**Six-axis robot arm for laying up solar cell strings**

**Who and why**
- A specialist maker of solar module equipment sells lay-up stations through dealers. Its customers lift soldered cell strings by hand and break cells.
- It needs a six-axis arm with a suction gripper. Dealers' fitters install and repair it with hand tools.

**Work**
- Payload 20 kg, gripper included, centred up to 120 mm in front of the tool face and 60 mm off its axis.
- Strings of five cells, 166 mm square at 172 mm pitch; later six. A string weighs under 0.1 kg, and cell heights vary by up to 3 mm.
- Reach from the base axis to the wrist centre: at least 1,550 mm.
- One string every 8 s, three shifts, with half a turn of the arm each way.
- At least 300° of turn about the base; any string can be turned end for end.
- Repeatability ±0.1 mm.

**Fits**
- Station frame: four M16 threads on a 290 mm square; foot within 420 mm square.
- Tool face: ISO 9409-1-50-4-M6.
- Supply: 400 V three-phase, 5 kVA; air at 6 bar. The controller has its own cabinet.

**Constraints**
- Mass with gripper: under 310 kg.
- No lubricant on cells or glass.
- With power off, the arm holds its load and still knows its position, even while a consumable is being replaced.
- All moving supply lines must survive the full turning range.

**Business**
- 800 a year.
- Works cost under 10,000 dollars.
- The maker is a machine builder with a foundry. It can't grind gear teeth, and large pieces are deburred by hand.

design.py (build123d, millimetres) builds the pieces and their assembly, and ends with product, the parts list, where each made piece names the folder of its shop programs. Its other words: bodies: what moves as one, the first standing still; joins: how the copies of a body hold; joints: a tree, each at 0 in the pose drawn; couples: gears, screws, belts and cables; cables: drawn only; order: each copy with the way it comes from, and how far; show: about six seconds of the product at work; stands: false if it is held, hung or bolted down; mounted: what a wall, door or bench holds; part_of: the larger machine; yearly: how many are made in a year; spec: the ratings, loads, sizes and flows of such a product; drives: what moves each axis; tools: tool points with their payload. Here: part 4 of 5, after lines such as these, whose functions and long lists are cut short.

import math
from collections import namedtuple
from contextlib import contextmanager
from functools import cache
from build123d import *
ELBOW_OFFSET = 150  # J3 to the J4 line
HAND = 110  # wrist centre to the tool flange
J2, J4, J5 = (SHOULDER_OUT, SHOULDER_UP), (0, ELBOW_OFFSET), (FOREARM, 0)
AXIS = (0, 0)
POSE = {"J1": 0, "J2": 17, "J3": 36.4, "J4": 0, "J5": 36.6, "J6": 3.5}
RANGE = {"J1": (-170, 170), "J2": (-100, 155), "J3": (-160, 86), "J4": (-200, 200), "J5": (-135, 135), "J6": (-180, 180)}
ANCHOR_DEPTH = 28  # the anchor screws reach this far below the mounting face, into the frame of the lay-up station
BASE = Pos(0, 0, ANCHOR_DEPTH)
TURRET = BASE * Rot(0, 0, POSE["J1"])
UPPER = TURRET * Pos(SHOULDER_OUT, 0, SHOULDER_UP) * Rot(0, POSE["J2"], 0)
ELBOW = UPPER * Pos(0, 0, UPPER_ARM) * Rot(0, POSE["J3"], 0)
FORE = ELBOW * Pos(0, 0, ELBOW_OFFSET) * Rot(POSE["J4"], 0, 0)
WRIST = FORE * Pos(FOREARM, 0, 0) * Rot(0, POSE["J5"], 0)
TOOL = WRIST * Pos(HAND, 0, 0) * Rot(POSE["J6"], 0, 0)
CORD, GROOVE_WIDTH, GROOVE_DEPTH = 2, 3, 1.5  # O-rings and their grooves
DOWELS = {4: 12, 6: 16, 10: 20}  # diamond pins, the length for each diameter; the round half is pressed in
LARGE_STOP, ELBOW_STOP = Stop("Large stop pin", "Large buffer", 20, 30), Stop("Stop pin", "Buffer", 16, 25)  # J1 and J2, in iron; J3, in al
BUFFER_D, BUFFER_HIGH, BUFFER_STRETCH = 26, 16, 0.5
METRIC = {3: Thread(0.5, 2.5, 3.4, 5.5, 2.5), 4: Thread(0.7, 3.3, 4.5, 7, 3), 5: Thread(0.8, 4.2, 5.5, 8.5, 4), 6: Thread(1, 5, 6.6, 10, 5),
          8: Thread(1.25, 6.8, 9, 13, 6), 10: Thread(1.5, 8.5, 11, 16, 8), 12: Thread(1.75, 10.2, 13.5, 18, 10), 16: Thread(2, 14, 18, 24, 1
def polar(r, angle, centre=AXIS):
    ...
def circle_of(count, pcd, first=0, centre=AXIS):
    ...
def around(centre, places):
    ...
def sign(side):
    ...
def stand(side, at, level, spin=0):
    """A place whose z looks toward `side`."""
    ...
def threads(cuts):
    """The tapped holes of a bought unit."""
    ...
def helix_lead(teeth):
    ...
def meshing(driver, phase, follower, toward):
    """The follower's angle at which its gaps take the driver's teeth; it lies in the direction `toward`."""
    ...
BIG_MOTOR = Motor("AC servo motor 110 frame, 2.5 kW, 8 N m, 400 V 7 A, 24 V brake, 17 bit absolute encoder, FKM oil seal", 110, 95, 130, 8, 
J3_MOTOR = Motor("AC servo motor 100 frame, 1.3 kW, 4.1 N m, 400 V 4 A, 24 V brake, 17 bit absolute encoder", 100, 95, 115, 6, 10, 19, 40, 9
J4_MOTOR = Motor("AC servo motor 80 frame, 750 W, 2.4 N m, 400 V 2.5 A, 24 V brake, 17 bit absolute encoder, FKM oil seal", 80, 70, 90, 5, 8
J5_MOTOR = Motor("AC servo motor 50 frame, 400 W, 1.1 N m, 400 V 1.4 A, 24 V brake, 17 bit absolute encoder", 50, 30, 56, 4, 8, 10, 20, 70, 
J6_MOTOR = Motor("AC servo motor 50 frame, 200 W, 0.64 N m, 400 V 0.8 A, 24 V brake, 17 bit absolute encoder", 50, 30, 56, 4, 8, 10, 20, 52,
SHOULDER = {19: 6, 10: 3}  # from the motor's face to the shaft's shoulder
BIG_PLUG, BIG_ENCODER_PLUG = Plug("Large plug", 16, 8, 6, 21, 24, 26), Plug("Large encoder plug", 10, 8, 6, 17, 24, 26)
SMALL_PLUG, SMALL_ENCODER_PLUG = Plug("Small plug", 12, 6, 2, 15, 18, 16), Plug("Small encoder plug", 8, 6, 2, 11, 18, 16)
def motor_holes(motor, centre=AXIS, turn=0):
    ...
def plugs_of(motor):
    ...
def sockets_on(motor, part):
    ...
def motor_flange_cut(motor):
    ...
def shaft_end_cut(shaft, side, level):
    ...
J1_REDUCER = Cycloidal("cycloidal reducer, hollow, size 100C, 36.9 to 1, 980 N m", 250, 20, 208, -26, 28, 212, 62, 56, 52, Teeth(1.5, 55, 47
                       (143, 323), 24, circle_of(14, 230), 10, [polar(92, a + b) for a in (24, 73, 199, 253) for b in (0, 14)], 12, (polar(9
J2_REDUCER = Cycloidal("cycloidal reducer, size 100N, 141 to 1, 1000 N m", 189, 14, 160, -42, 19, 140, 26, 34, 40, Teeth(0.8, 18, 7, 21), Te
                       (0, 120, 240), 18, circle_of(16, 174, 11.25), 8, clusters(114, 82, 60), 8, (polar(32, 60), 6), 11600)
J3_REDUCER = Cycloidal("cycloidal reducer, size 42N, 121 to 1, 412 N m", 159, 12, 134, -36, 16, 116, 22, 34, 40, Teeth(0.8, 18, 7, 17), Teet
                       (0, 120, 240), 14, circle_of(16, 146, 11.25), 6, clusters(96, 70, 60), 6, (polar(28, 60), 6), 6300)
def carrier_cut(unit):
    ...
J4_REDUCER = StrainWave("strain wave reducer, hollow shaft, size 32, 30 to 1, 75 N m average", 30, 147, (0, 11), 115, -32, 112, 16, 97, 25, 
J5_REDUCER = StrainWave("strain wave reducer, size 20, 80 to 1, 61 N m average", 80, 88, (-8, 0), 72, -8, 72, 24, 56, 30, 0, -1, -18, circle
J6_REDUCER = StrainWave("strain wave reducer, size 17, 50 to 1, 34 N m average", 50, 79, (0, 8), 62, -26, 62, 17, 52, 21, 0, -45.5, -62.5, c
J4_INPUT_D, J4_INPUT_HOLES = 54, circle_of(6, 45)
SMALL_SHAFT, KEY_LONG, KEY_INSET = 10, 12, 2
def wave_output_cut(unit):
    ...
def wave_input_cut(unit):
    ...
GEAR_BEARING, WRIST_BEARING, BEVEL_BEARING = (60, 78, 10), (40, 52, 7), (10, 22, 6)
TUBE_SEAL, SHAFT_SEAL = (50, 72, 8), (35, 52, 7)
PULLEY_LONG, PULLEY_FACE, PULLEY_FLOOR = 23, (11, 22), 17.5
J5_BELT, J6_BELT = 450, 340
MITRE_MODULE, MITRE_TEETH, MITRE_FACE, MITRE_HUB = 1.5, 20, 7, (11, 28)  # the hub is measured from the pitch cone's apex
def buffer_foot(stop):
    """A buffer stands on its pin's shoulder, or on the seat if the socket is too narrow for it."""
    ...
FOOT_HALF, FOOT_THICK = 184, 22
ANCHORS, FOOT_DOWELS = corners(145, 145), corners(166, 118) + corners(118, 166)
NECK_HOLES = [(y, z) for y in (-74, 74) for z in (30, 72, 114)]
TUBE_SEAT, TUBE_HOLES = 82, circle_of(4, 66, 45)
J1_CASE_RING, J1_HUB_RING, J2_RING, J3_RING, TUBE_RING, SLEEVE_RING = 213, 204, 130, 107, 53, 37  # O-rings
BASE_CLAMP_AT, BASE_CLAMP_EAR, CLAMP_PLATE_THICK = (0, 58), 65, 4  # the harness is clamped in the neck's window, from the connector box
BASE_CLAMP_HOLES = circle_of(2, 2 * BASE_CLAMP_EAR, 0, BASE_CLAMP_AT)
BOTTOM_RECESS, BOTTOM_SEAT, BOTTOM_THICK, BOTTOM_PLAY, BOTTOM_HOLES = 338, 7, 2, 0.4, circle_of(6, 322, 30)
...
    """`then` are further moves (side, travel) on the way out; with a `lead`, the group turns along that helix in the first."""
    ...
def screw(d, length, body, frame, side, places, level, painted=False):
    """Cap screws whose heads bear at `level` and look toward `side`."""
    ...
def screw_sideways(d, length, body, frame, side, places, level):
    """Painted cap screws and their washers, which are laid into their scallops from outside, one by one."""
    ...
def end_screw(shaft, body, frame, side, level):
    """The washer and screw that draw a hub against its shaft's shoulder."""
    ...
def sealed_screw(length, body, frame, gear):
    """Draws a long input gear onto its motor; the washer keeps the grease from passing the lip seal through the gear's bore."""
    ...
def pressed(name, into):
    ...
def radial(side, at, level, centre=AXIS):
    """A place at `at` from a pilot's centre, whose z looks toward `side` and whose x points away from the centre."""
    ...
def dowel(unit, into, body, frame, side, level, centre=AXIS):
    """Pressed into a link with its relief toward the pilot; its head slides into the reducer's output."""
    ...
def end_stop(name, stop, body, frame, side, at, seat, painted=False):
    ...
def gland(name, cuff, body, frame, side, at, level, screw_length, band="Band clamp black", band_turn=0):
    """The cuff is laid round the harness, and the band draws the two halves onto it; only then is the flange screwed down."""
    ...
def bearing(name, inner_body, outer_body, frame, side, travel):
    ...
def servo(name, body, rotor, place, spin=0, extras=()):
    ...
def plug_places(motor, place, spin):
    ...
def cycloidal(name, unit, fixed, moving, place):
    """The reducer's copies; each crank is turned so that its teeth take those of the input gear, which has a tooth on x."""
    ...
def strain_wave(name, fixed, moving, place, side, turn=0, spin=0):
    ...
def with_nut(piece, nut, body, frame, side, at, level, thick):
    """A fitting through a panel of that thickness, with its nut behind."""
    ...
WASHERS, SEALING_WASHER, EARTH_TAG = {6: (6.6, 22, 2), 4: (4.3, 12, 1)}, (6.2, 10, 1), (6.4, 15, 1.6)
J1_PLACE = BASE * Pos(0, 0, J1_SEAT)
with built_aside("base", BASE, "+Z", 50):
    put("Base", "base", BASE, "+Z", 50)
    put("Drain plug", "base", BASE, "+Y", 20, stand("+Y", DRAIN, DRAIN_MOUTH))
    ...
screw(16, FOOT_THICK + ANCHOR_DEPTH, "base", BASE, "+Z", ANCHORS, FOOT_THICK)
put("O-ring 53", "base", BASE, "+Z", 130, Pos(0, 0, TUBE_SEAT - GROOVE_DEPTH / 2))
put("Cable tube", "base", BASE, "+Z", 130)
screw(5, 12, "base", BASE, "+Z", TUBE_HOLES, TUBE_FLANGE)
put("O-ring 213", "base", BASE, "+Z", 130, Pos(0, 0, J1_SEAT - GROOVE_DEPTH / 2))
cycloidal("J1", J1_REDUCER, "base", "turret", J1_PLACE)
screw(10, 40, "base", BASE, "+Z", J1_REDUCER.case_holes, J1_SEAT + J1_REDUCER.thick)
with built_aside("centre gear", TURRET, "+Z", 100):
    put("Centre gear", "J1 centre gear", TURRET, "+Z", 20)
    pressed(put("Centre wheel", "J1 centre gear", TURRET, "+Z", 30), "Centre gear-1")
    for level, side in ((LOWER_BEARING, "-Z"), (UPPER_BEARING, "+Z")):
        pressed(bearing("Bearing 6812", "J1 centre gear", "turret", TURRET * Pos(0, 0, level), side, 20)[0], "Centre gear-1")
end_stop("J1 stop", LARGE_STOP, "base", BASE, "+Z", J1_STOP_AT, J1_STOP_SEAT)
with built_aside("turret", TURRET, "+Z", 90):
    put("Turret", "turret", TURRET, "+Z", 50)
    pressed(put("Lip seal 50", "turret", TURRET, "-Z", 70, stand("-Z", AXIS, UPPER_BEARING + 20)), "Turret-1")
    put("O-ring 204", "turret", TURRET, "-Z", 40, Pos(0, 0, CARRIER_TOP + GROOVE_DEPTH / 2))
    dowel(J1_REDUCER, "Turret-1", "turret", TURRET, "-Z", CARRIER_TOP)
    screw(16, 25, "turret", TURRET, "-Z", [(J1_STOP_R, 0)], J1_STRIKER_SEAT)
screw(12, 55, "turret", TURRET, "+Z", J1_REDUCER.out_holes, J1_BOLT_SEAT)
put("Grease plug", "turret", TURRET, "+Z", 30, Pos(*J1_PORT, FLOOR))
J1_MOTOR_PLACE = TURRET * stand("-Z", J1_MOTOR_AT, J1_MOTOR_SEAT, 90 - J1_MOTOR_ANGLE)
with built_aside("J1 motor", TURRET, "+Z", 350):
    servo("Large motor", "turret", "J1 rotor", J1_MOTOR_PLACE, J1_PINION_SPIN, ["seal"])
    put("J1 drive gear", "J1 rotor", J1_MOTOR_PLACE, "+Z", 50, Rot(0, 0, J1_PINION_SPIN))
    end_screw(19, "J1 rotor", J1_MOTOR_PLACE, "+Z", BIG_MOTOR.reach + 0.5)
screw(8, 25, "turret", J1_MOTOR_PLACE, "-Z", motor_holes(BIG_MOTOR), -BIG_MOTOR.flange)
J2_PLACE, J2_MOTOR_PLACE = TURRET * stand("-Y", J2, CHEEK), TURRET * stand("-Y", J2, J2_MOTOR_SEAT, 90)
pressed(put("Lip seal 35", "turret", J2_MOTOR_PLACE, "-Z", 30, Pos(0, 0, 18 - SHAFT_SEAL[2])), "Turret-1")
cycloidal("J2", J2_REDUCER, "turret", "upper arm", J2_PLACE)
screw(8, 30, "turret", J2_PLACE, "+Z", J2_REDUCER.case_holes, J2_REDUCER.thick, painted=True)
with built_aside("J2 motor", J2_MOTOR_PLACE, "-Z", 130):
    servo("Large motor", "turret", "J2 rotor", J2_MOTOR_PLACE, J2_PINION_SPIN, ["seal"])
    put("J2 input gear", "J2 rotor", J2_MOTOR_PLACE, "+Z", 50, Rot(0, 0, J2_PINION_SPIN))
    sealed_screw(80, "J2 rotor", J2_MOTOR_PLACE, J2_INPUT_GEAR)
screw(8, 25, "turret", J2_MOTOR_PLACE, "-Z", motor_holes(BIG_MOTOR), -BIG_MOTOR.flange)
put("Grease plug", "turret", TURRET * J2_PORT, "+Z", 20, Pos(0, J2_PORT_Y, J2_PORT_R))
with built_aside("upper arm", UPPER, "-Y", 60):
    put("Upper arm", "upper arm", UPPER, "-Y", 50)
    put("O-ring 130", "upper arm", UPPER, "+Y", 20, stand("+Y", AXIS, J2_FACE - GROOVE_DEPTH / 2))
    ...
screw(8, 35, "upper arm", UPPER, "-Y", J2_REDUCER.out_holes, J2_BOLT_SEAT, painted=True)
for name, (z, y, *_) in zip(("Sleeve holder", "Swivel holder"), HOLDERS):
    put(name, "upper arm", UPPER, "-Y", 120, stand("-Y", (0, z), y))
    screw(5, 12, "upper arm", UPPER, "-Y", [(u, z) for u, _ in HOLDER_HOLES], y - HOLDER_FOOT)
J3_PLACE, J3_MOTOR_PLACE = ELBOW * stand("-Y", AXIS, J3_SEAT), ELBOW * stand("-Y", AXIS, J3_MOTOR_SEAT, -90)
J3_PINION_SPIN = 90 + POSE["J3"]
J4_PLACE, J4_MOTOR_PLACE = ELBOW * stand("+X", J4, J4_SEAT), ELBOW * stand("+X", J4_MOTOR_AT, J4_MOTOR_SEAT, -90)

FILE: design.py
J4_PINION_SPIN = 90 + meshing(J4_WHEEL, 0, J4_PINION, 0)
with built_aside("elbow", ELBOW, "+Y", 60):
    put("Elbow housing", "elbow", ELBOW, "+Y", 50)
    pressed(put("Lip seal 35", "elbow", J3_MOTOR_PLACE, "-Z", 30, Pos(0, 0, 18 - SHAFT_SEAL[2])), "Elbow housing-1")
    pressed(put("Lip seal 35", "elbow", ELBOW, "+X", 80, stand("+X", J4, J4_WALL[1] - 8)), "Elbow housing-1")
    cycloidal("J3", J3_REDUCER, "elbow", "upper arm", J3_PLACE)
    screw(6, 25, "elbow", J3_PLACE, "+Z", J3_REDUCER.case_holes, J3_REDUCER.thick, painted=True)
    with built_aside("J3 motor", J3_MOTOR_PLACE, "-Z", 110):
        servo("J3 motor", "elbow", "J3 rotor", J3_MOTOR_PLACE, J3_PINION_SPIN)
        put("J3 input gear", "J3 rotor", J3_MOTOR_PLACE, "+Z", 50, Rot(0, 0, J3_PINION_SPIN))
        sealed_screw(65, "J3 rotor", J3_MOTOR_PLACE, J3_INPUT_GEAR)
    screw(6, 20, "elbow", J3_MOTOR_PLACE, "-Z", motor_holes(J3_MOTOR), -J3_MOTOR.flange)
    with built_aside("J4 reducer", ELBOW, "+X", 80):
        strain_wave("J4", "elbow", "forearm", J4_PLACE, "+Z", POSE["J4"])
        put("J4 gear", "J4 input", ELBOW, "-X", 20, stand("+X", J4, J4_GEAR_X))
        screw(4, 25, "J4 input", J4_PLACE, "-Z", J4_INPUT_HOLES, J4_GEAR_X - J4_SEAT)
    screw(5, 20, "elbow", J4_PLACE, "+Z", J4_REDUCER.case_holes, J4_REDUCER.flange_z[1], painted=True)
    with built_aside("J4 motor", J4_MOTOR_PLACE, "-Z", J4_WHEEL.end + 2, ("-Z", 160), lead=helix_lead(J4_PINION)):
        servo("J4 motor", "elbow", "J4 rotor", J4_MOTOR_PLACE, J4_PINION_SPIN, ["seal"])
        put("J4 drive gear", "J4 rotor", J4_MOTOR_PLACE, "+Z", 40, Rot(0, 0, J4_PINION_SPIN))
        end_screw(19, "J4 rotor", J4_MOTOR_PLACE, "+Z", J4_MOTOR.reach + 0.5)
    screw(5, 16, "elbow", J4_MOTOR_PLACE, "-Z", motor_holes(J4_MOTOR), -J4_MOTOR.flange)
    for name, at, painted in zip(("J3 front stop", "J3 back stop"), J3_STOPS, (False, True)):
        end_stop(name, ELBOW_STOP, "elbow", ELBOW, "-Y", at, J3_STOP_SEAT, painted)
    for port in J4_PORTS:
        put("Grease plug", "elbow", ELBOW * port, "+Z", 25, Pos(J4_PORT_X, 0, J4_PORT_R))
    put("Grease plug", "elbow", ELBOW * J3_PORT, "+Z", 20, Pos(0, J3_PORT_Y, J3_PORT_R))
    put("Gland plate", "elbow", ELBOW, "-Y", 20)
    screw(4, 8, "elbow", ELBOW, "-Y", SIDE_COVER_HOLES, GLAND_PLATE.start)
screw(6, 30, "upper arm", UPPER, "-Y", J3_OUT_HOLES, J3_BOLT_SEAT, painted=True)

# forearm
ALONG_X, ALONG_Y = stand("+X", AXIS, 0), stand("+Y", AXIS, 0)
with built_aside("forearm flange", FORE, "+X", 20):
    put("Forearm flange", "forearm", FORE, "+X", 20, ALONG_X)
    dowel(J4_REDUCER, "Forearm flange-1", "forearm", FORE, "-X", J4_FACE)
    screw(4, 6, "forearm", FORE, "-Y", [(RIM_SCREW_X, 0)], -ROOT_D / 2, painted=True)
screw(5, 14, "forearm", FORE, "+X", J4_REDUCER.out_holes, FLANGE_FLOOR)
put("Pointer", "elbow", ELBOW, "+Y", 20)
screw(4, 8, "elbow", ELBOW, "+Y", POINTER_HOLES, POINTER_SEAT + POINTER.thick)
with built_aside("cable sleeve", FORE, "+X", 130):
    put("Cable sleeve", "forearm", FORE, "+X", 20, ALONG_X)
    put("O-ring 37", "forearm", FORE, "-X", 115, stand("+X", AXIS, sum(SLEEVE_GROOVE) / 2))
screw(3, 10, "forearm", FORE, "+X", SLEEVE_HOLES, ROOT)
pressed(put("Dowel 6x16", "forearm", FORE, "+X", 20, radial("+X", ROOT_DOWEL, ROOT - 8)), "Forearm flange-1")
put("Forearm", "forearm", FORE, "+X", 30)
screw_sideways(8, 35, "forearm", FORE, "+X", ROOT_HOLES, ROOT + ROOT_THICK)
pressed(put("Dowel 4x12", "forearm", FORE, "+X", 20, radial("+X", NECK_DOWEL, NECK - 6)), "Forearm-1")

# wrist, built and tested on the bench
J5_PLACE, J6_PLACE = FORE * stand("+Y", J5, -J5_SEAT), WRIST * stand("+X", AXIS, J6_SEAT)
J5_MOTOR_PLACE, J6_MOTOR_PLACE = FORE * stand("-Y", (J5_MOTOR_X, 0), -PLATE_SEAT), FORE * stand("+Y", (J6_MOTOR_X, 0), PLATE_SEAT, 180)
BEVEL_PLACE = FORE * stand("+Y", J5, 0)
MITRE_SPIN = 180 / MITRE_TEETH + POSE["J5"]
BELT_Y = TRUNNION_Y[1] + sum(PULLEY_FACE) / 2
PLUGS = {"J1": (BIG_MOTOR, "turret", plug_places(BIG_MOTOR, J1_MOTOR_PLACE, -90)), "J2": (BIG_MOTOR, "turret", plug_places(BIG_MOTOR, J2_MOTOR_PLACE, 180)),
         "J3": (J3_MOTOR, "elbow", plug_places(J3_MOTOR, J3_MOTOR_PLACE, 180)), "J4": (J4_MOTOR, "elbow", plug_places(J4_MOTOR, J4_MOTOR_PLACE, 0)),
         "J5": (J5_MOTOR, "forearm", plug_places(J5_MOTOR, J5_MOTOR_PLACE, -90)), "J6": (J6_MOTOR, "forearm", plug_places(J6_MOTOR, J6_MOTOR_PLACE, -90))}
with built_aside("wrist", FORE, "+X", 30):
    put("Wrist fork", "forearm", FORE, "+X", 20)
    with built_aside("tilting body", WRIST, "+X", 130):
        put("Tilting body", "wrist", WRIST, "+X", 20)
        dowel(J5_REDUCER, "Tilting body-1", "wrist", WRIST, "-Y", J5_FACE)
        put("Drain plug", "wrist", WRIST, "-Z", 20, *[stand("-Z", at, level) for at, level in MITRE_PORTS])
    strain_wave("J5", "forearm", "wrist", J5_PLACE, "-Z", POSE["J5"])
    put("Key", "J5 input", J5_PLACE, "+X", 4, Pos(0, 0, J5_REDUCER.tip + KEY_INSET))
    screw(3, 14, "forearm", J5_PLACE, "-Z", J5_REDUCER.case_holes, J5_REDUCER.flange_z[0])
    screw(5, 14, "wrist", WRIST, "+Y", J5_REDUCER.out_holes, J5_BOLT_SEAT)
    with built_aside("J6 reducer", WRIST, "+X", 90):
        strain_wave("J6", "wrist", "tool", J6_PLACE, "+Z", POSE["J6"], MITRE_SPIN)
        put("Shim", "J6 input", WRIST, "-X", 25, stand("+X", AXIS, MITRE_HUB[1]))
        put("Key", "J6 input", J6_PLACE * Rot(0, 0, MITRE_SPIN), "+X", 10, Pos(0, 0, J6_REDUCER.tip + KEY_INSET))
        put("Mitre gear", "J6 input", WRIST, "-X", 25, ALONG_X * Rot(0, 0, MITRE_SPIN))
        end_screw(SMALL_SHAFT, "J6 input", WRIST, "-X", MITRE_HUB[0])
    screw(3, 14, "wrist", J6_PLACE, "+Z", J6_REDUCER.case_holes, J6_REDUCER.flange_z[1], painted=True)
    with built_aside("trunnion", WRIST, "+Y", 80):
        put("Trunnion", "wrist", WRIST, "+Y", 20, ALONG_Y)
        pressed(bearing("Bearing 6900", "J6 bevel shaft", "wrist", BEVEL_PLACE * Pos(0, 0, BEVEL_BEARINGS[0]), "-Z", 15)[0], "Bevel shaft-1")
        put("Bevel shaft", "J6 bevel shaft", BEVEL_PLACE, "-Z", 60)
        put("Bearing spacer", "J6 bevel shaft", BEVEL_PLACE, "+Z", 45, Pos(0, 0, BEVEL_BEARINGS[0] + BEVEL_BEARING[2]))
        pressed(bearing("Bearing 6900", "J6 bevel shaft", "wrist", BEVEL_PLACE * Pos(0, 0, BEVEL_BEARINGS[1]), "+Z", 30)[0], "Bevel shaft-1")
        put("Shim", "J6 bevel shaft", BEVEL_PLACE, "-Z", 25, Pos(0, 0, MITRE_HUB[1]))
        put("Key", "J6 bevel shaft", BEVEL_PLACE, "+X", 10, *[Pos(0, 0, z) for z in BEVEL_KEYS])
        put("Mitre gear", "J6 bevel shaft", BEVEL_PLACE, "-Z", 25)
        end_screw(SMALL_SHAFT, "J6 bevel shaft", BEVEL_PLACE, "-Z", MITRE_HUB[0])
    screw(3, 12, "wrist", WRIST, "+Y", TRUNNION_HOLES, TILT_SIDE)
    pressed(bearing("Bearing 6808", "wrist", "forearm", BEVEL_PLACE * Pos(0, 0, WRIST_BEARING_Y), "+Z", 30)[0], "Trunnion-1")
    put("Bearing cap", "forearm", BEVEL_PLACE, "+Z", 35)
    screw(3, 12, "forearm", BEVEL_PLACE, "+Z", CAP_HOLES, CAP_TOP)
    for name, body, side, hand, place in (("J5", "J5 input", "-Y", -1, J5_MOTOR_PLACE), ("J6", "J6 bevel shaft", "+Y", 1, J6_MOTOR_PLACE)):
        driven = FORE * stand(side, J5, hand * TRUNNION_Y[1])
        put("Driven pulley", body, driven, "+Z", 30)
        end_screw(SMALL_SHAFT, body, driven, "+Z", PULLEY_FLOOR)
        with built_aside(f"{name} motor", FORE, side, 150):
            servo(f"{name} motor", "forearm", f"{name} rotor", place)
            put("Motor plate", "forearm", place, "+Z", 30)
            screw(4, 10, "forearm", place, "+Z", motor_holes(J5_MOTOR), PLATE_THICK)
        screw(4, 12, "forearm", place, "+Z", PLATE_SLOTS, PLATE_THICK)
    with built_aside("tool flange", TOOL, "+X", 20):
        put("Tool flange", "tool", TOOL, "+X", 20, Pos(-HAND, 0, 0) * ALONG_X)
        dowel(J6_REDUCER, "Tool flange-1", "tool", TOOL, "-X", J6_FACE - HAND)
    screw(4, 16, "tool", TOOL, "+X", J6_REDUCER.out_holes, FLANGE_SCREW_SEAT - HAND)
screw_sideways(5, 25, "forearm", FORE, "-X", NECK_SCREWS, NECK - NECK_THICK)
put("Connector box", "base", BASE, "-X", 30)
screw(6, 16, "base", BASE, "-X", NECK_HOLES, BOX_FLOOR)

# The finished and tested harness is fed in from the connector box, plugs first, one after another; every hole on its way passes them.
# Four glands then grip it, before and behind J1 and at both ends of the sleeve; the holders and the entry frame close round it, and it comes out the same way.
for motor, body, places in PLUGS.values():
    for plug, place in zip(plugs_of(motor), places):
        put(plug.name, body, place, "+Z", 15)
for name, side, x, place in (("J5", "-Y", J5_MOTOR_X, J5_MOTOR_PLACE), ("J6", "+Y", J6_MOTOR_X, J6_MOTOR_PLACE)):
    put(f"{name} belt", "forearm", FORE, side, 25, stand(side, (x, 0), sign(side) * BELT_Y))
    put("Motor pulley", f"{name} rotor", place, "+Z", 30, Pos(0, 0, SHOULDER[SMALL_SHAFT]))
    end_screw(SMALL_SHAFT, f"{name} rotor", place, "+Z", SHOULDER[SMALL_SHAFT] + PULLEY_FLOOR)
for turn in (0, 180):
    put("Wrist cover", "forearm", FORE * Rot(turn, 0, 0), "+Y", 30)
    screw(4, 20, "forearm", FORE * Rot(turn, 0, 0), "+Y", COVER_SCREWS[1:], COVER_SEAT, painted=True)
    screw(4, 12, "forearm", FORE * Rot(turn, 0, 0), "+Y", COVER_SCREWS[:1], FORK_SIDE + 4, painted=True)
BASE_CLAMP, TURRET_CLAMP = BASE * stand("+X", BASE_CLAMP_AT, BASE_CLAMP_SEAT - CLAMP_PLATE_THICK), TURRET * stand("+Z", TURRET_CLAMP_AT, TURRET_CLAMP_SEAT, J1_MOTOR_ANGLE - 90)
for body, place, *way_in in (("base", BASE_CLAMP, "-Z", 110), ("turret", TURRET_CLAMP, "+Z", 50, ("+X", 90), ("+Z", 42), ("+X", 260))):
    with built_aside(f"{body} clamp", place, *way_in):
        put(f"{body.title()} clamp plate", body, place, "+Z", 20)
        gland(f"{body} clamp's gland", "J1 cuff", body, place, "+Z", AXIS, CLAMP_PLATE_THICK, 10)
screw(6, 20, "base", BASE, "-X", BASE_CLAMP_HOLES, BASE_CLAMP_SEAT - CLAMP_PLATE_THICK)
screw(6, 16, "turret", TURRET, "+Z", TURRET_CLAMP_HOLES, TURRET_CLAMP_SEAT + CLAMP_PLATE_THICK)
gland("elbow gland", "Sleeve cuff", "elbow", ELBOW, "-Y", ELBOW_GLAND, GLAND_PLATE.start, 16, "Band clamp", 90)
put("Entry frame", "elbow", ELBOW, "+Y", 130)
screw(4, 16, "elbow", ELBOW, "+Y", ENTRY_HOLES, HOOD_Y[1] + ENTRY_THICK)
with built_aside("service plate", ELBOW, "+Y", 15):
    put("Service plate", "elbow", ELBOW, "+Y", 20)
    with_nut("Air coupling", "Nut M12", "elbow", ELBOW, "+Y", SERVICE_AIR, HOOD_Y[1] + 2, 2)
    with_nut("Signal socket", "Nut M16", "elbow", ELBOW, "+Y", SERVICE_SOCKET, HOOD_Y[1] + 2, 2)
screw(4, 8, "elbow", ELBOW, "+Y", SERVICE_HOLES, HOOD_Y[1] + 2)
put("Back cover", "elbow", ELBOW * BACK_TURN, "-X", 20)
screw(4, 8, "elbow", ELBOW * BACK_TURN, "-X", BACK_HOLES, BACK_COVER.start)
gland("turret gland", "Sleeve cuff", "turret", TURRET, "+X", TURRET_GLAND, CABLE_BOX_X[1], 12)
put("Turret cover", "turret", TURRET, "+Z", 20)
screw(4, 8, "turret", TURRET, "+Z", COVER_HOLES, DECK + TURRET_COVER.thick, painted=True)
with built_aside("side plate", TURRET, "-Y", 25):
    put("Side plate", "turret", TURRET, "-Y", 20)
    with_nut("Signal socket", "Nut M16", "turret", TURRET, "-Y", TAIL_SOCKET, SIDE_PLATE.start, SIDE_PLATE.thick)
screw(4, 8, "turret", TURRET, "-Y", SIDE_HOLES, SIDE_PLATE.start)
screw(6, 12, "turret", TURRET, "-Y", FORK_HOLES, SIDE_PLATE.start)
put("Eye bolt", "turret", TURRET, "+Z", 40, *[stand("+Z", at, DECK, turn) for at, turn in zip(EYES, (-25, 0))])
for side, at, seat in (("-X", HARNESS_EARTH, HARNESS_EARTH_SEAT), ("-Y", SITE_EARTH, 2 - BOX_HALF)):  # both faces are left bare of paint
    put("Earth tag", "base", BASE, side, 15, stand(side, at, seat))
    screw(6, 12, "base", BASE, side, [at], seat - EARTH_TAG[2])
with built_aside("panel", BASE, "-X", 50):
    put("Panel", "base", BASE, "-X", 20)
    for name, size in zip(("Connector", "Signal connector"), CONNECTORS):
        put(name, "base", BASE, "-X", 30, stand("-X", size.at, PANEL.start))
    screw(4, 8, "base", BASE, "-X", [p for c in CONNECTORS for p in around(c.at, c.holes)], PANEL.start - 4)
    with_nut("Air coupling", "Nut M12", "base", BASE, "-X", AIR_INLET, PANEL.start, PANEL_THICK)
    put("Standoff", "base", BASE, "+X", 20, *[stand("+X", at, BOX_BACK) for at in around(BOARD_AT, BOARD_HOLES)])
    put("Battery board", "base", BASE, "+X", 20, stand("+X", BOARD_AT, BOX_BACK + STANDOFF))
    screw(3, 6, "base", BASE, "+X", around(BOARD_AT, BOARD_HOLES), BOX_BACK + STANDOFF + BOARD_THICK)
screw(5, 12, "base", BASE, "-X", PANEL_HOLES, PANEL.start)
with built_aside("battery", BASE, "-X", 30):
    put("Battery lid", "base", BASE, "-X", 20)
    put("Battery holder", "base", BASE, "+X", 20, stand("+X", BATTERY_AT, PANEL.start))
    screw(3, 5, "base", BASE, "+X", around(BATTERY_AT, BATTERY_HOLES), PANEL.start + 2)
    for at in CELL_PLACES:
        JOINS.append([put("Cell", "base", BASE, "+X", 20, stand("+X", BATTERY_AT, PANEL.start) * stand("+Y", at, -CELL_LONG / 2)), "Battery holder-1", "snap"])
screw(3, 6, "base", BASE, "-X", around(BATTERY_AT, LID_HOLES), BATTERY_LID.start)

# valve group and suction bar
EJECTOR_PLACE = FORE * Pos(*EJECTOR_AT, RIB_TOP + VALVE_PLATE.thick)
with built_aside("valve group", FORE, "+Z", 20):
    put("Valve plate", "forearm", FORE, "+Z", 20)
    put("Ejector", "forearm", EJECTOR_PLACE, "+Z", 20)
    screw(4, 8, "forearm", EJECTOR_PLACE, "-Z", EJECTOR_HOLES, -VALVE_PLATE.thick)
    put("Vacuum switch", "forearm", EJECTOR_PLACE, "+Z", 40, Pos(15, 0, 46))
    put("Silencer", "forearm", EJECTOR_PLACE, "-Y", 20, stand("-Y", SILENCER_AT, -16))
    put("Vacuum filter", "forearm", EJECTOR_PLACE, "+X", 20, stand("+X", (0, EJECTOR_PORT), 28))
screw(5, 10, "forearm", FORE, "+Z", [(RIBS[0], y) for y in RIB_HOLES], RIB_TOP + VALVE_PLATE.thick)
with built_aside("adapter", TOOL, "+X", 20):
    put("Adapter", "tool", TOOL, "+X", 20)
    pressed(put("Dowel 6x16", "tool", TOOL, "-X", 20, radial("-X", FLANGE_DOWEL, 10)), "Adapter-1")
screw(6, 25, "tool", TOOL, "+X", FLANGE_HOLES, ADAPTER_WALL)
put("Saddle", "tool", TOOL, "+X", 20)

screw(6, 20, "tool", TOOL, "+X", ADAPTER_SCREWS, BAR_TOP - 10)
STEM_PLACES = [stand("-X", (y, z), BAR_UNDER + CUP_BRACKET.thick) for z in (CUP_OUT, -CUP_OUT) for y in CUP_PLACES]
with built_aside("bar", TOOL, "+X", 20):
    put("Suction bar", "tool", TOOL, "+X", 20, Pos(BAR_TOP + BAR_HIGH / 2, 0, 0))
    for side, level, places in (("-X", BAR_TOP + SLOT_LIP, [y for y, _ in SADDLE_SCREWS]), ("+X", BAR_UNDER - SLOT_LIP, CUP_PLACES)):
        put("Slot nut", "tool", TOOL, "+Y", BAR_LONG, *[stand(side, (y, 0), level) for y in places])
    put("Cup bracket", "tool", TOOL, "+X", 20, *[Pos(0, y, 0) for y in CUP_PLACES])
    screw(5, 10, "tool", TOOL, "+X", [(y, 0) for y in CUP_PLACES], BAR_UNDER + CUP_BRACKET.thick)
    put("Cup stem", "tool", TOOL, "+X", 25, *STEM_PLACES)
    put("Nut M8", "tool", TOOL, "-X", 20, *[place * Pos(0, 0, CUP_BRACKET.thick) for place in STEM_PLACES])
    put("Tee", "tool", TOOL, "-X", 20, *[place * Pos(0, 0, STEM_ABOVE) for place in STEM_PLACES])
    for place in STEM_PLACES:
        bring([copy(part, "tool", TOOL * place * Pos(0, 0, -STEM_BELOW)) for part in ("Cup fitting", "Suction cup")], TOOL, "+X", 20)
screw(5, 16, "tool", TOOL, "-X", SADDLE_SCREWS, SADDLE_SEAT)
# The Y piece and the two union tees hang in their tubes
Y_PLACE = TOOL * Pos(70, -190, -22) * Rot(0, 0, 97)
put("Y piece", "tool", Y_PLACE, "+Z", 30)
TEE_LEVEL, FEED_AT = BAR_UNDER + CUP_BRACKET.thick - STEM_ABOVE - TEE_HIGH, -112
put("Union tee", "tool", TOOL, "-X", 30, *[stand("-X", (FEED_AT, z), TEE_LEVEL) for z in (CUP_OUT, -CUP_OUT)])


# ================================================================ what is made and what is bought
YELLOW, BLACK = "#f2a100 paint", "black paint"


def made(name, material, finish, **more):
    return {name: {"folder": name.lower().replace(" ", "_"), "material": material, "finish": finish, **more}}


def bought(name, what, material, finish, grams, *screwed, **more):
    return {name: {"bought": what, "material": material, "finish": finish, "grams": round(grams, 1), **({"threads": list(screwed)} if screwed else {}), **more}}


def male(d, pitch, start, end):
    return {"male": True, "d": d, "pitch": pitch, "from": [0, 0, start], "to": [0, 0, end]}


def female(d, pitch, start, end):
    return {**male(d, pitch, start, end), "male": False}


def servo_parts(name, motor):
    return {**bought(f"{name} stator", motor.name, "steel", BLACK, 0.55 * motor.grams, *threads([motor_flange_cut(motor)])),
            **bought(f"{name} rotor", motor.name, "steel", "bright steel", 0.2 * motor.grams, *threads([shaft_end_cut(motor.shaft, "+Z", motor.reach)])),
            **bought(f"{name} brake", motor.name, "steel", BLACK, 0.2 * motor.grams, *threads(cut for _, cut in sockets_on(motor, "brake"))),
            **bought(f"{name} encoder", motor.name, "aluminium", "black plastic", 0.05 * motor.grams, *threads(cut for _, cut in sockets_on(motor, "encoder")))}


def plug_part(plug, what, grams):
    return bought(plug.name, what, "zinc", "nickel", grams, male(plug.thread, METRIC[plug.thread].pitch, -plug.nose, 0))


def cycloidal_parts(name, unit, finish):
    return {**bought(f"{name} reducer case", unit.name, "alloy steel", finish, 0.36 * unit.grams),
            **bought(f"{name} reducer carrier", unit.name, "alloy steel", "grey steel", 0.595 * unit.grams, *threads([carrier_cut(unit)])),
            **bought(f"{name} reducer crank", unit.name, "bearing steel", "bright steel", 0.045 * unit.grams / len(unit.cranks))}


def wave_parts(name, unit, finish):
    return {**bought(f"{name} reducer housing", unit.name, "alloy steel", finish, 0.55 * unit.grams),
            **bought(f"{name} reducer output", unit.name, "bearing steel", "blackened steel", 0.27 * unit.grams, *threads([wave_output_cut(unit)])),
            **bought(f"{name} wave generator", unit.name, "alloy steel", "bright steel", 0.18 * unit.grams, *threads([wave_input_cut(unit)]))}


def bearing_parts(number, size, grams):
    what = "sealed deep groove ball bearing {}-2RS C3, {} x {} x {}".format(number, *size)
    return {**bought(f"Bearing {number} inner ring", what, "bearing steel", "ground steel", 0.4 * grams), **bought(f"Bearing {number} outer ring", what, "bearing steel", "ground steel", 0.6 * grams)}


IRON, LIGHT_CAST, GEAR_STEEL, CASE_STEEL, BAR_ALLOY, SHEET_STEEL = "ductile iron", "aluminium A356", "alloy steel 42CrMo4", "case-hardening steel 16MnCr5", "aluminium 6061-T6", "steel DC01"
ACETAL = "acetal (POM)"
BELLOWS = "bellows suction cup 15 mm, 1.5 folds, silicone, M5 male, 6 N"
ANCHOR = f"Screw M16x{FOOT_THICK + ANCHOR_DEPTH}"
ANCHORED = [f"{ANCHOR}-{k}" for k in range(1, len(ANCHORS) + 1)]
PIECES = {
    **made("Base", IRON, YELLOW), **made("Turret", IRON, YELLOW), **made("Upper arm", IRON, YELLOW),
    **made("Connector box", LIGHT_CAST, YELLOW), **made("Elbow housing", LIGHT_CAST, YELLOW), **made("Forearm", LIGHT_CAST, YELLOW),
    **made("Wrist fork", LIGHT_CAST, YELLOW), **made("Wrist cover", LIGHT_CAST, YELLOW), **made("Tilting body", LIGHT_CAST, YELLOW),
    **made("Cable tube", "steel C45", "bright steel"), **made("Centre gear", GEAR_STEEL, "bright steel"), **made("Centre wheel", GEAR_STEEL, "bright steel"), **made("J1 drive gear", GEAR_STEEL, "bright steel"),
    **made("J2 input gear", CASE_STEEL, "bright steel"), **made("J3 input gear", CASE_STEEL, "bright steel"), **made("J4 drive gear", GEAR_STEEL, "bright steel"), **made("J4 gear", GEAR_STEEL, "bright steel"),
    **made("Forearm flange", BAR_ALLOY, YELLOW), **made("Cable sleeve", "steel C45", "bright steel"), **made("Trunnion", "steel C45", "bright steel"), **made("Bearing cap", BAR_ALLOY, "aluminium"),
    **made("Bevel shaft", GEAR_STEEL, "bright steel"), **made("Tool flange", "steel C45", "blackened steel"),
    **made("Cup stem", BAR_ALLOY, "aluminium", threads=[male(8, 1.25, 2.5, STEM_ABOVE)]),
    **made("Panel", "mild steel S235", YELLOW), **made("Battery lid", SHEET_STEEL, YELLOW), **made("Turret cover", SHEET_STEEL, YELLOW), **made("Side plate", SHEET_STEEL, YELLOW), **made("Back cover", SHEET_STEEL, YELLOW),
    **made("Gland plate", SHEET_STEEL, BLACK), **made("Service plate", SHEET_STEEL, BLACK), **made("Motor plate", "mild steel S235", "zinc steel"),
    **made("Valve plate", "aluminium 5052-H32", "aluminium"), **made("Cup bracket", "aluminium 5052-H32", "aluminium"),
    **made("Adapter", BAR_ALLOY, "aluminium"), **made("Saddle", BAR_ALLOY, "aluminium"), **made("Suction bar", "aluminium 6063-T6", "aluminium"),
    **made("Battery board", "FR4", "green"), **made("Pointer", SHEET_STEEL, BLACK),
    **made("Wear ring", ACETAL, "white plastic"), **made("Base clamp plate", "mild steel S235", "zinc steel"), **made("Turret clamp plate", "mild steel S235", "zinc steel"),
    **made("Large stop pin", GEAR_STEEL, "blackened steel"), **made("Stop pin", GEAR_STEEL, "blackened steel"), **made("Stop pin painted", GEAR_STEEL, YELLOW),
    **made("Bottom plate", "galvanised steel DX51D", "zinc steel"),
    **servo_parts("Large motor", BIG_MOTOR), **servo_parts("J3 motor", J3_MOTOR), **servo_parts("J4 motor", J4_MOTOR), **servo_parts("J5 motor", J5_MOTOR), **servo_parts("J6 motor", J6_MOTOR),
    **cycloidal_parts("J1", J1_REDUCER, "grey steel"), **cycloidal_parts("J2", J2_REDUCER, YELLOW), **cycloidal_parts("J3", J3_REDUCER, YELLOW),
    **wave_parts("J4", J4_REDUCER, YELLOW), **wave_parts("J5", J5_REDUCER, "grey steel"), **wave_parts("J6", J6_REDUCER, "blackened steel"),
    **bearing_parts(6812, GEAR_BEARING, 105), **bearing_parts(6808, WRIST_BEARING, 33), **bearing_parts(6900, BEVEL_BEARING, 9),
    # The lip seals are drawn at their nominal size, without the 0.2 by which their rubber shells grip
    **bought("Lip seal 50", "rotary shaft seal 50 x 72 x 8, type A, nbr", "rubber", "black rubber", 38),
    **bought("Lip seal 35", "rotary shaft seal 35 x 52 x 7, type A, FKM", "rubber FKM", "brown rubber", 18),
    **bought("Large motor seal", BIG_MOTOR.name, "rubber FKM", "brown rubber", 10), **bought("J4 motor seal", J4_MOTOR.name, "rubber FKM", "brown rubber", 10),
    **{f"O-ring {bore}": {"bought": f"ORING {bore}x{CORD}", "material": "rubber NBR", "finish": "black rubber"} for bore in (J1_CASE_RING, J1_HUB_RING, J2_RING, J3_RING, TUBE_RING, SLEEVE_RING)},
    **bought("J5 belt", f"timing belt round-tooth 5 mm, 9 wide, endless, {J5_BELT} long", "rubber", "black rubber", 16, flexible=True),
    **bought("J6 belt", f"timing belt round-tooth 5 mm, 9 wide, endless, {J6_BELT} long", "rubber", "black rubber", 12, flexible=True),
    **bought("Motor pulley", "timing pulley HTD 5M, 20 teeth, 9 mm belt, bore 10, keyway, outer flange", "aluminium 6061", "aluminium", 26),
    **bought("Driven pulley", "timing pulley HTD 5M, 20 teeth, 9 mm belt, bore 10, keyway, inner flange, 2.6 mm cross hole in the hub", "aluminium 6061", "aluminium", 26),
    **bought("Bearing spacer", "ground spacer sleeve 10 x 13 x 16", "steel", "ground steel", 6.6),
    **bought("Mitre gear", "hardened mitre gear, module 1.5, 20 teeth, bore 10, keyway", "alloy steel", "blackened steel", 48),
    **bought("Shim", "shim ring DIN 988 10 x 16 x 0.5", "steel", "bright steel", 0.5),
    "Washer M8 painted": {"bought": "ISO7089 M8", "finish": YELLOW}, "Washer M5 painted": {"bought": "ISO7089 M5", "finish": YELLOW},
    **bought("Key", "parallel key DIN 6885 A 3 x 3 x 12", "steel C45", "bright steel", 0.8),
    **bought("Washer M6", "washer ISO 7094 M6", "steel", "zinc steel", 5.4), **bought("Washer M4", "washer ISO 7093 M4", "steel", "zinc steel", 0.8),
    **bought("Sealing washer", "sealing washer DIN 7603 A 6 x 10", "copper", "copper", 0.4), **bought("Earth tag", "earth lug M6, serrated", "brass", "brass", 2),
    **{f"Dowel {d}x{DOWELS[d]}": {"bought": f"diamond dowel pin {d} x {DOWELS[d]}, hardened and ground, shank m6 as ISO 8734, relieved head", "material": "bearing steel", "finish": "ground steel", "grams": grams}
       for d, grams in ((4, 0.9), (6, 2.8), (10, 9.5))},
    "Nut M8": {"bought": "ISO4035 M8"},
    **bought("Nut M12", "panel nut M12 x 1", "brass", "nickel", 2, female(12, 1, 0, 3)), **bought("Nut M16", "panel nut M16 x 1.5", "brass", "nickel", 5, female(16, 1.5, 0, 3)),
    **bought("Slot nut", "slot nut, slot 6, M5", "steel", "zinc steel", 3.5, female(5, 0.8, -4, 1.2)),
    **bought("Standoff", "hexagon standoff M3 x 10, male and female", "brass", "brass", 2, male(3, 0.5, -PANEL_THICK, 0), female(3, 0.5, STANDOFF - 6, STANDOFF)),
    **bought("Eye bolt", "eye bolt DIN580 M16, 700 kg, steel C15E, zinc-plated", "forged steel C15E", "zinc steel", 273, male(16, 2, -27, 0)),
    **bought("Grease plug", "screw plug with collar and seal, M10", "steel", YELLOW, 8, male(10, 1.5, -8, 0)),
    **bought("Drain plug", "headless screw plug M10, with thread sealant", "steel", YELLOW, 5, male(10, 1.5, -10, 0)),
    **{name: {"bought": f"polyurethane sleeve {stop.neck - BUFFER_STRETCH} x {BUFFER_D} x {BUFFER_HIGH - buffer_foot(stop)}, 92 Shore A", "material": "polyurethane rubber", "finish": finish, "grams": grams}
       for name, stop, finish, grams in (("Large buffer", LARGE_STOP, "black rubber", 6.6), ("Buffer", ELBOW_STOP, "black rubber", 6.6), ("Buffer painted", ELBOW_STOP, YELLOW, 6.6))},
    **plug_part(BIG_PLUG, "angled circular servo power plug M16, 6 poles, keyed, 600 V 20 A", 45), **plug_part(BIG_ENCODER_PLUG, "angled circular encoder plug, shell size 10, 10 poles, keyed, 30 V 2 A", 28),
    **plug_part(SMALL_PLUG, "angled circular servo power plug M12, 6 poles, keyed, 630 V 4 A", 18), **plug_part(SMALL_ENCODER_PLUG, "angled circular encoder plug M8, 8 poles, keyed, 30 V 1.5 A", 10),
    **bought("Sleeve gland", "half shell of a divisible flanged conduit gland, size 36", "PA6", "black plastic", 22), **bought("Sleeve holder", "hinged conduit holder with foot, size 36", "PA6", "black plastic", 30),
    **bought("Swivel holder", "hinged, swivelling conduit holder with foot, size 36", "PA6", "black plastic", 42),
    **bought("Band clamp", "worm-drive hose clamp 30 to 45, 7 wide", "stainless steel 304", "bright steel", 9), **bought("Band clamp black", "worm-drive hose clamp 30 to 45, 7 wide, black", "stainless steel 304", "blackened steel", 9),
    **bought("J1 cuff", f"slit clamping insert for gland size 36, bundle {J1_BUNDLE}", "rubber", "black rubber", 15), **bought("Sleeve cuff", f"slit clamping insert for gland size 36, bundle {ARM_BUNDLE}", "rubber", "light grey rubber", 21),
    **bought("Entry frame", "split cable entry frame with four grommets", "PA6", "black plastic", 42),
    **bought("Connector", "heavy-duty connector 16B with hood, 40 poles, 500 V 16 A", "aluminium", "grey paint", 480),
    **bought("Signal connector", "heavy-duty connector 10B with hood, 42 poles, 250 V 10 A", "aluminium", "grey paint", 370),
    **bought("Signal socket", "circular panel socket M16, 8 poles, 60 V 2 A", "brass", "nickel", 24, male(16, 1.5, -8, 0)),
    **bought("Air coupling", "bulkhead push-in fitting M12, 8 mm tube", "brass", "nickel", 14, male(12, 1, -10, 0)),
    **bought("Battery holder", "holder for two AA cells, separate contacts, three leads", "ABS", "black plastic", 14),
    **bought("Cell", "lithium thionyl chloride primary cell ER14505, size AA, 3.6 V 2.4 Ah", "steel", "blue plastic", 18),
    **bought("Ejector", "vacuum ejector with supply and blow-off valves, 24 V 2 W, 6 bar", "aluminium", "black plastic", 290, *threads(EJECTOR_CUTS)),
    **bought("Silencer", "exhaust silencer, M8", "PE", "light grey plastic", 7, male(8, 1.25, -6, 0)),
    **bought("Vacuum switch", "vacuum switch 24 V, 0 to -1 bar", "ABS", "white plastic", 40, male(8, 1.25, -7, 0)),
    **bought("Vacuum filter", "in-line vacuum filter, 8 mm tube", "PC", "light grey plastic", 18, male(10, 1.5, -7, 0)),
    **bought("Tee", "push-in branch tee M5, 6 mm tube", "PBT", "white plastic", 6, male(5, 0.8, -4, 0)),
    **bought("Union tee", "push-in tee, 6 mm tube", "PBT", "white plastic", 4),
    **bought("Y piece", "push-in Y, 8 mm tube to two of 6 mm", "PBT", "light grey plastic", 9),
    **bought("Cup fitting", BELLOWS, "brass", "nickel", 2.2, male(5, 0.8, 0, 4.5)), **bought("Suction cup", BELLOWS, "silicone", "black rubber", 0.6, flexible=True),
    # All screws are of class 12.9 and set with thread locker; liquid gasket lies on every reducer, motor and cover face and closes round the screw holes there. Neither is drawn
    **{name: {"bought": f"ISO4762 M{d}x{length}", "finish": YELLOW if painted else "blackened steel", **({"hosted": True} if name == ANCHOR else {})} for name, (d, length, painted) in SCREWS.items()},
}


# ================================================================ joints and gearing
def hinge(name, on, moves, frame, side, limits=None):
    return {"name": name, "type": "hinge", "on": on, "moves": moves, "at": [round(v, 4) for v in frame.position], "axis": toward(frame, side), **({"range": limits} if limits else {})}


def axis(name, on, moves, frame, side):
    return hinge(name, on, moves, frame, side, [round(end - POSE[name], 1) for end in RANGE[name]])


def spinning(body, on, frame, side="+Z"):
    return hinge(body, on, body, frame, side)


# The ranges are the controller's. The buffers meet just beyond them, before anything else: at 172.6 degrees each way on J1, at -101 and 156.5 on J2, at -162 and 87 on J3.
# Their pins bear the drives' peak torques. In an overrun, buffer and neck give about 9 mm and take some 600 J on J1 and J2 and 290 J on J3; both are then renewed.
JOINTS = [
    axis("J1", "base", "turret", J1_PLACE, "+Z"), axis("J2", "turret", "upper arm", UPPER * Pos(0, CHEEK, 0), "+Y"), axis("J3", "upper arm", "elbow", ELBOW * Pos(0, J3_SEAT, 0), "+Y"),
    axis("J4", "elbow", "forearm", J4_PLACE, "+Z"), axis("J5", "forearm", "wrist", WRIST, "+Y"), axis("J6", "wrist", "tool", J6_PLACE, "+Z"),
    *[spinning(f"{name} crank {k}", on, place) for name, on in (("J1", "turret"), ("J2", "upper arm"), ("J3", "upper arm")) for k, place in enumerate(PLACES[f"{name} reducer crank"], 1)],
    spinning("J1 centre gear", "turret", TURRET * Pos(0, 0, J1_WHEEL.start)), spinning("J1 rotor", "turret", J1_MOTOR_PLACE, "-Z"),
    spinning("J2 rotor", "turret", J2_MOTOR_PLACE), spinning("J3 rotor", "elbow", J3_MOTOR_PLACE),
    spinning("J4 input", "elbow", J4_PLACE), spinning("J4 rotor", "elbow", J4_MOTOR_PLACE),
    spinning("J5 input", "forearm", J5_PLACE), spinning("J5 rotor", "forearm", J5_MOTOR_PLACE, "-Z"),
    spinning("J6 input", "wrist", J6_PLACE), spinning("J6 bevel shaft", "wrist", BEVEL_PLACE * Pos(0, 0, TILT_SIDE)), spinning("J6 rotor", "forearm", J6_MOTOR_PLACE),
]


def geared(follows, drive, ratio, wheel, driver, **more):
    return {"follows": follows, "drive": drive, "ratio": ratio, "between": [wheel, driver], **more}


def cranks_of(name, unit, sense, part):
    return [geared(f"{name} crank {k}", name, sense * unit.pins, f"{name} reducer crank-{k}", f"{name} reducer {part}-1", unit=True) for k in range(1, len(unit.cranks) + 1)]


def overall(unit):
    return 1 + unit.pins * unit.planet.count / unit.sun.count

COUPLES = [
    *cranks_of("J1", J1_REDUCER, -1, "carrier"),
    geared("J1 centre gear", "J1 crank 1", -J1_REDUCER.planet.count / J1_REDUCER.sun.count, "Centre gear-1", "J1 reducer crank-1"),
    geared("J1 rotor", "J1 centre gear", -J1_WHEEL.count / J1_PINION.count, "J1 drive gear-1", "Centre wheel-1"),
    *cranks_of("J2", J2_REDUCER, 1, "carrier"),
    geared("J2 rotor", "J2 crank 1", -overall(J2_REDUCER) / J2_REDUCER.pins, "J2 input gear-1", "J2 reducer crank-1", planet=True),
    *cranks_of("J3", J3_REDUCER, -1, "case"),
    geared("J3 rotor", "J3 crank 1", -overall(J3_REDUCER) / J3_REDUCER.pins, "J3 input gear-1", "J3 reducer crank-1", planet=True),
    *[geared(f"{name} input", name, -unit.ratio, f"{name} wave generator-1", f"{name} reducer output-1", unit=True) for name, unit in (("J4", J4_REDUCER), ("J5", J5_REDUCER), ("J6", J6_REDUCER))],
    geared("J4 rotor", "J4 input", -J4_WHEEL.count / J4_PINION.count, "J4 drive gear-1", "J4 gear-1"),
    {"follows": "J5 rotor", "drive": "J5 input", "between": ["Motor pulley-1", "Driven pulley-1"], "belt": "J5 belt-1"},
    geared("J6 bevel shaft", "J6 input", -1, "Mitre gear-2", "Mitre gear-1"),
    {"follows": "J6 rotor", "drive": "J6 bevel shaft", "between": ["Motor pulley-2", "Driven pulley-2"], "belt": "J6 belt-1"},
]

# Torques at the joints: the motor's times the ratio times 0.85 (cycloidal) or 0.7 (strain wave), and no more than the reducer bears.
# The figures of J4 and J5 are their reducers' permitted averages; the load at the flange is limited to 47.6 N m about J4 and J5, and 21.4 about J6.
DRIVES = [{"joint": joint, "by": [f"{motor} stator-{k}", f"{motor} rotor-{k}"], "rated": rated, "peak": peak, "speed": speed, "brake": True, **({"with": "J5"} if joint == "J6" else {})}
          for joint, motor, k, rated, peak, speed in (("J1", "Large motor", 1, 800, 2300, 206), ("J2", "Large motor", 2, 955, 2500, 206), ("J3", "J3 motor", 1, 412, 1030, 238),
                                                     ("J4", "J4 motor", 1, 75, 100, 480), ("J5", "J5 motor", 1, 61, 96, 412), ("J6", "J6 motor", 1, 22, 44, 705))]


# ================================================================ harness
def stops(body, frame, *points):
    return [(body, (frame * Pos(point)).position) for point in points]


def way(radius, route):
    """Stations (body, point, direction) along straight runs between the stops, joined by bends of up to that radius."""
    legs = [b - a for (_, a), (_, b) in zip(route, route[1:])]
    turns = [0, *[math.tan(math.radians(a.get_angle(b)) / 2) for a, b in zip(legs, legs[1:])], 0]
    stations = [(*route[0], legs[0].normalized())]
    for k, (body, corner) in enumerate(route[1:-1], 1):
        before, after = legs[k - 1].normalized(), legs[k].normalized()
        if turns[k] < 0.001:
            stations.append((body, corner, after))
            continue
        r = min(radius, legs[k - 1].length / (turns[k - 1] + turns[k]), legs[k].length / (turns[k] + turns[k + 1]))
        stations += [(body, corner - before * r * turns[k], before), (body, corner + (after - before).normalized() * r * (math.hypot(1, turns[k]) - 1), (before + after).normalized()),
                     (body, corner + after * r * turns[k], after)]
    return stations + [(*route[-1], legs[-1].normalized())]


def alongside(trunk, across):
    """A strand that keeps its place in the bundle; `across` is its offset at the first station."""
    strand, last = [], trunk[0][2]
    for body, point, direction in trunk:
        across -= (last + direction) * (across.dot(direction) / (1 + last.dot(direction)))
        strand.append((body, point + across, direction))
        last = direction
    return strand


def run_on(stations, reach, radius, route):
    """Goes straight on for `reach`, then along the route."""
    body, point, direction = stations[-1]
    return stations + way(radius, [(body, point), (body, point + direction * reach), *route])[1:]


def backward(stations):
    return [(body, point, -direction) for body, point, direction in stations[::-1]]


def into_plug(name, k, reach):
    motor, body, places = PLUGS[name]
    plug = plugs_of(motor)[k]
    return stops(body, places[k], (plug.tail + reach, 0, plug.high / 2), (plug.tail, 0, plug.high / 2))


def cable(d, finish, stations):
    apart = [s for s, following in zip(stations, stations[1:]) if (following[1] - s[1]).length > 2] + stations[-1:]
    return {"d": d, "finish": finish, "through": [[body, [round(v, 2) for v in point], [round(v, 4) for v in direction]] for body, point, direction in apart]}


def for_torsion(line, what="shielded robot cable, PUR jacket"):
    """The grade of every line that passes through J1."""
    return {**line, "name": f"{what}, torsion-rated +/-360 deg/m"}


# Where each line lies in the bundle through J1, and in the bundle along the arm: a motor's power and encoder cable, or the air tube and the tool's signal cable
J1_LAY = {"J1": [(7.9, -1.4), (6.1, 7.6)], "J2": [(0.1, -8), (-6.2, -7.2)], "J3": [(-8.5, 2), (-9.1, -3.5)], "J4": [(-4, -2.3), (1.7, -2)], "J5": [(6.3, -7.5), (8.9, 4.5)], "J6": [(2, 9.5), (-2.3, 9.7)],
          "tool": [(-0.6, 3.9), (-6.2, 7.2)]}
ARM_LAY = {"J3": [(-6.2, 0.9), (-5.7, -4.5)], "J4": [(-0.8, -6.5), (6.9, -2)], "J5": [(4.4, -5.7), (7.2, 2.3)], "J6": [(4.6, 5.6), (0.7, 7.5)], "tool": [(1.1, 0.4), (-3.5, 6)]}
HARNESS_Z, CLAMP_TOP, SLEEVE_START = BOTTOM_SEAT + J1_BUNDLE / 2 + 1, TURRET_CLAMP_SEAT + CLAMP_PLATE_THICK + CUFF_END, CABLE_BOX_X[1] + CUFF_END
LOWER_RING, UPPER_RING = [Vector(0, h.y - h.ring[1], h.z + h.ring[0]) for h in HOLDERS]
UPPER_EXIT = Vector(0, -math.sin(math.radians(UPPER_HOLDER.lean)), math.cos(math.radians(UPPER_HOLDER.lean)))
# From the base's clamp the harness drops to the bottom plate, runs once round the cable room in a slack loop, and rises through the J1 tube.
# Between the two clamps its lines are greased and have no tie, clip or sleeve, so they slide on each other and twist over the whole length
LOOP_R = 120
LOOP = circle_of(6, 2 * LOOP_R / math.cos(math.radians(30)), 180)  # the corners that its bends round off, from the window on
THROUGH_J1 = way(LOOP_R, stops("base", BASE_CLAMP, (0, 0, 0), (0, 0, CLAMP_PLATE_THICK + CUFF_END))
                 + stops("base", BASE, (*LOOP[0], BASE_CLAMP_AT[1]), *[(*at, HARNESS_Z) for at in (*LOOP[1:], LOOP[0], AXIS)], (*AXIS, TUBE_SEAT)))
THROUGH_J1 += way(42, stops("turret", TURRET, (*TURRET_CLAMP_AT, TUBE_TOP), (*TURRET_CLAMP_AT, CLAMP_TOP)))
OVER_HUB = way(34, stops("turret", TURRET, (*TURRET_CLAMP_AT, CLAMP_TOP), (*TURRET_CLAMP_AT, CLAMP_TOP + 34), (-42, -32, CLAMP_TOP + 34), (-92, -56, 258), (-118, -100, 254), (-118, -116, 254)))
ACROSS_TURRET = OVER_HUB + way(38, stops("turret", TURRET, (-118, -116, 254), (-118, *TURRET_GLAND), (-60, *TURRET_GLAND)))[1:]
# The sleeve slides in its two holders, so the loops at J2 and J3 lend each other length
SLEEVED = way(100, stops("turret", TURRET, (SLEEVE_START, *TURRET_GLAND), (SLEEVE_START + 48, *TURRET_GLAND), (186, -214, 384))
              + stops("upper arm", UPPER, LOWER_RING - (0, 0, 58), LOWER_RING, (0, LOWER_RING.Y, 300), UPPER_RING - UPPER_EXIT * 68, UPPER_RING, UPPER_RING + UPPER_EXIT * 165)
              + stops("elbow", ELBOW, (ELBOW_GLAND[0], -190, ELBOW_GLAND[1]), (ELBOW_GLAND[0], GLAND_PLATE.start - CUFF_END, ELBOW_GLAND[1])))
ALONG_ARM = [(*stops("turret", TURRET, (0, *TURRET_GLAND))[0], SLEEVED[0][2]), *SLEEVED, (*stops("elbow", ELBOW, (ELBOW_GLAND[0], J3_SEAT - 10, ELBOW_GLAND[1]))[0], SLEEVED[-1][2])]


def through_j1(name, k, onward=()):
    return alongside([*THROUGH_J1, *onward], Vector(0, *J1_LAY[name][k]))


def along_arm(name, k):
    return alongside(THROUGH_J1 + ACROSS_TURRET + ALONG_ARM, Vector(0, *ARM_LAY[name][k]))[-len(ALONG_ARM):]


def from_connector(k, connector, strand):
    """From the k-th place on the back of the power or the signal connector into the bundle."""
    y, z = around(connector.at, [(8 - 16 * (k // 4), 12 * ((k + 1) % 4) + 6 - connector.half)])[0]
    back = PANEL.start + CONNECTOR_BACK
    return backward(run_on(backward(strand), 21, 40, stops("base", BASE, (back + 21, y, z), (back, y, z))))


def motor_cable(name, k):
    """The power and brake cable (k = 0) or the encoder cable (k = 1) of one motor."""
    number = int(name[1]) - 1
    d = LEADS[name][k]
    if number < 2:
        strand = from_connector(number, CONNECTORS[k], through_j1(name, k))
        return cable(d, HARNESS[k], run_on(strand, (22, 36, 30, 30)[2 * number + k], 40, into_plug(name, k, (22, 30, 88, 64)[2 * number + k])))
    strand = from_connector(number, CONNECTORS[k], through_j1(name, k, ACROSS_TURRET) + along_arm(name, k))
    if number < 4:
        x = LEAD_X[name][k]
        return cable(d, HARNESS[k], run_on(strand, 38, 24, stops("elbow", ELBOW, (x, -30, 126), (x, 2, LEAD_Z), (x, 62, LEAD_Z)) + into_plug(name, k, ((70, 48), (22, 44))[number - 2][k])))
    y, z = polar(5.5, 90 * (2 * number + k) + 45)
    last, lane = into_plug(name, k, 22), ((5, 14), (-14, -5))[number - 4][k]
    over = (FORE.inverse() * Pos(last[0][1])).position
    return cable(d, HARNESS[k], run_on(strand, 78 + y, 18, stops("elbow", ELBOW, (J4_WALL[0] + 4, y, ELBOW_OFFSET + z))
                                       + stops("forearm", FORE, (ROOT + 10, y, z), (NECK + 15, y, z), (FORK_BACK + 2, lane, over.Z), (over.X, lane, over.Z)) + last))


def to_service_plate(strand, at, back):
    return run_on(strand, 34, 26, stops("elbow", ELBOW, (at[0], back - 22, at[1]), (at[0], back, at[1])))


def over_elbow(at, aside, end):
    """From the service plate to the valve group, in a loop that is long enough to wind round the forearm as J4 turns."""
    return way(70, stops("elbow", ELBOW, (at[0], HOOD_Y[1] + 14, at[1]), (at[0], 100, at[1]), (at[0] - 10, 112, 372), (112, aside + 56, 392), (180, aside + 16, 258))
               + stops("forearm", FORE, (262, aside - 12, 80)) + stops("forearm", EJECTOR_PLACE, (end[0] - 36, 0, end[1]), (end[0], 0, end[1])))


def tool_tube(*points):
    return cable(6, "black plastic", way(45, stops("tool", TOOL, *points)))


def cell_lead(finish, pin):
    """From the battery holder to a pin of the board's upper header, with slack to draw the holder out of its hatch; it stays plugged in."""
    (y, z), aside = around(BOARD_AT, [BOARD_IN])[0], pin * HEADER_PITCH
    start, bow, end = BATTERY_AT[0] - 3 * aside, -238 - aside, BATTERY_AT[1] + CELL_LONG / 2 + 1
    return cable(1.6, finish, way(12, stops("base", BASE, (PANEL.start + 12, start, end), (bow + 20, start, end), (bow + 20, start - 8, 32), (bow, 24, 70), (bow, 0, 114), (bow, y + aside, z), (INSIDE, y + aside, z))))


def backup_lead(finish, pin):
    """From a pin of the board's lower header to the signal connector."""
    (y, z), aside = around(BOARD_AT, [BOARD_OUT])[0], pin * HEADER_PITCH
    end, bow = SIGNAL_CONNECTOR.at[0] - 6 * aside, -246 - aside
    return cable(1.6, finish, way(12, stops("base", BASE, (INSIDE, y + aside, z), (bow, y + aside, z), (bow, end, 97), (PANEL.start + CONNECTOR_BACK, end, 97))))


HARNESS, INSIDE = ("orange rubber", "green rubber"), BOX_BACK + STANDOFF + BOARD_THICK
AIR_FEED = backward(run_on(backward(through_j1("tool", 0, ACROSS_TURRET) + along_arm("tool", 0)), 27, 40, stops("base", BASE, (-238, *AIR_INLET), (PANEL.start + 8, *AIR_INLET))))
TOOL_SIGNALS = backward(run_on(backward(along_arm("tool", 1)), -TAIL_SOCKET[0], 22, stops("turret", TURRET, (TAIL_SOCKET[0], SIDE_PLATE.start + 8, TAIL_SOCKET[1]))))
SIGNAL_FEED = run_on(from_connector(6, SIGNAL_CONNECTOR, through_j1("tool", 1, OVER_HUB)), 14, 22,
                     stops("turret", TURRET, (TAIL_SOCKET[0] - 14, -154, TAIL_SOCKET[1] + 12), (TAIL_SOCKET[0] - 3, SIDE_PLATE.start + 30, TAIL_SOCKET[1] + 3), (TAIL_SOCKET[0] - 3, SIDE_PLATE.start + 8, TAIL_SOCKET[1] + 3)))
EARTH_WIRE = way(10, stops("base", BASE, *[(x, POWER_CONNECTOR.at[0], 102) for x in (PANEL.start + CONNECTOR_BACK, -246)],
                           *[(HARNESS_EARTH_SEAT - EARTH_TAG[2], HARNESS_EARTH[0] + y, HARNESS_EARTH[1]) for y in (28, EARTH_TAG[1] / 2)]))
STOPS_IN_ROW = sorted([*CUP_PLACES, FEED_AT])
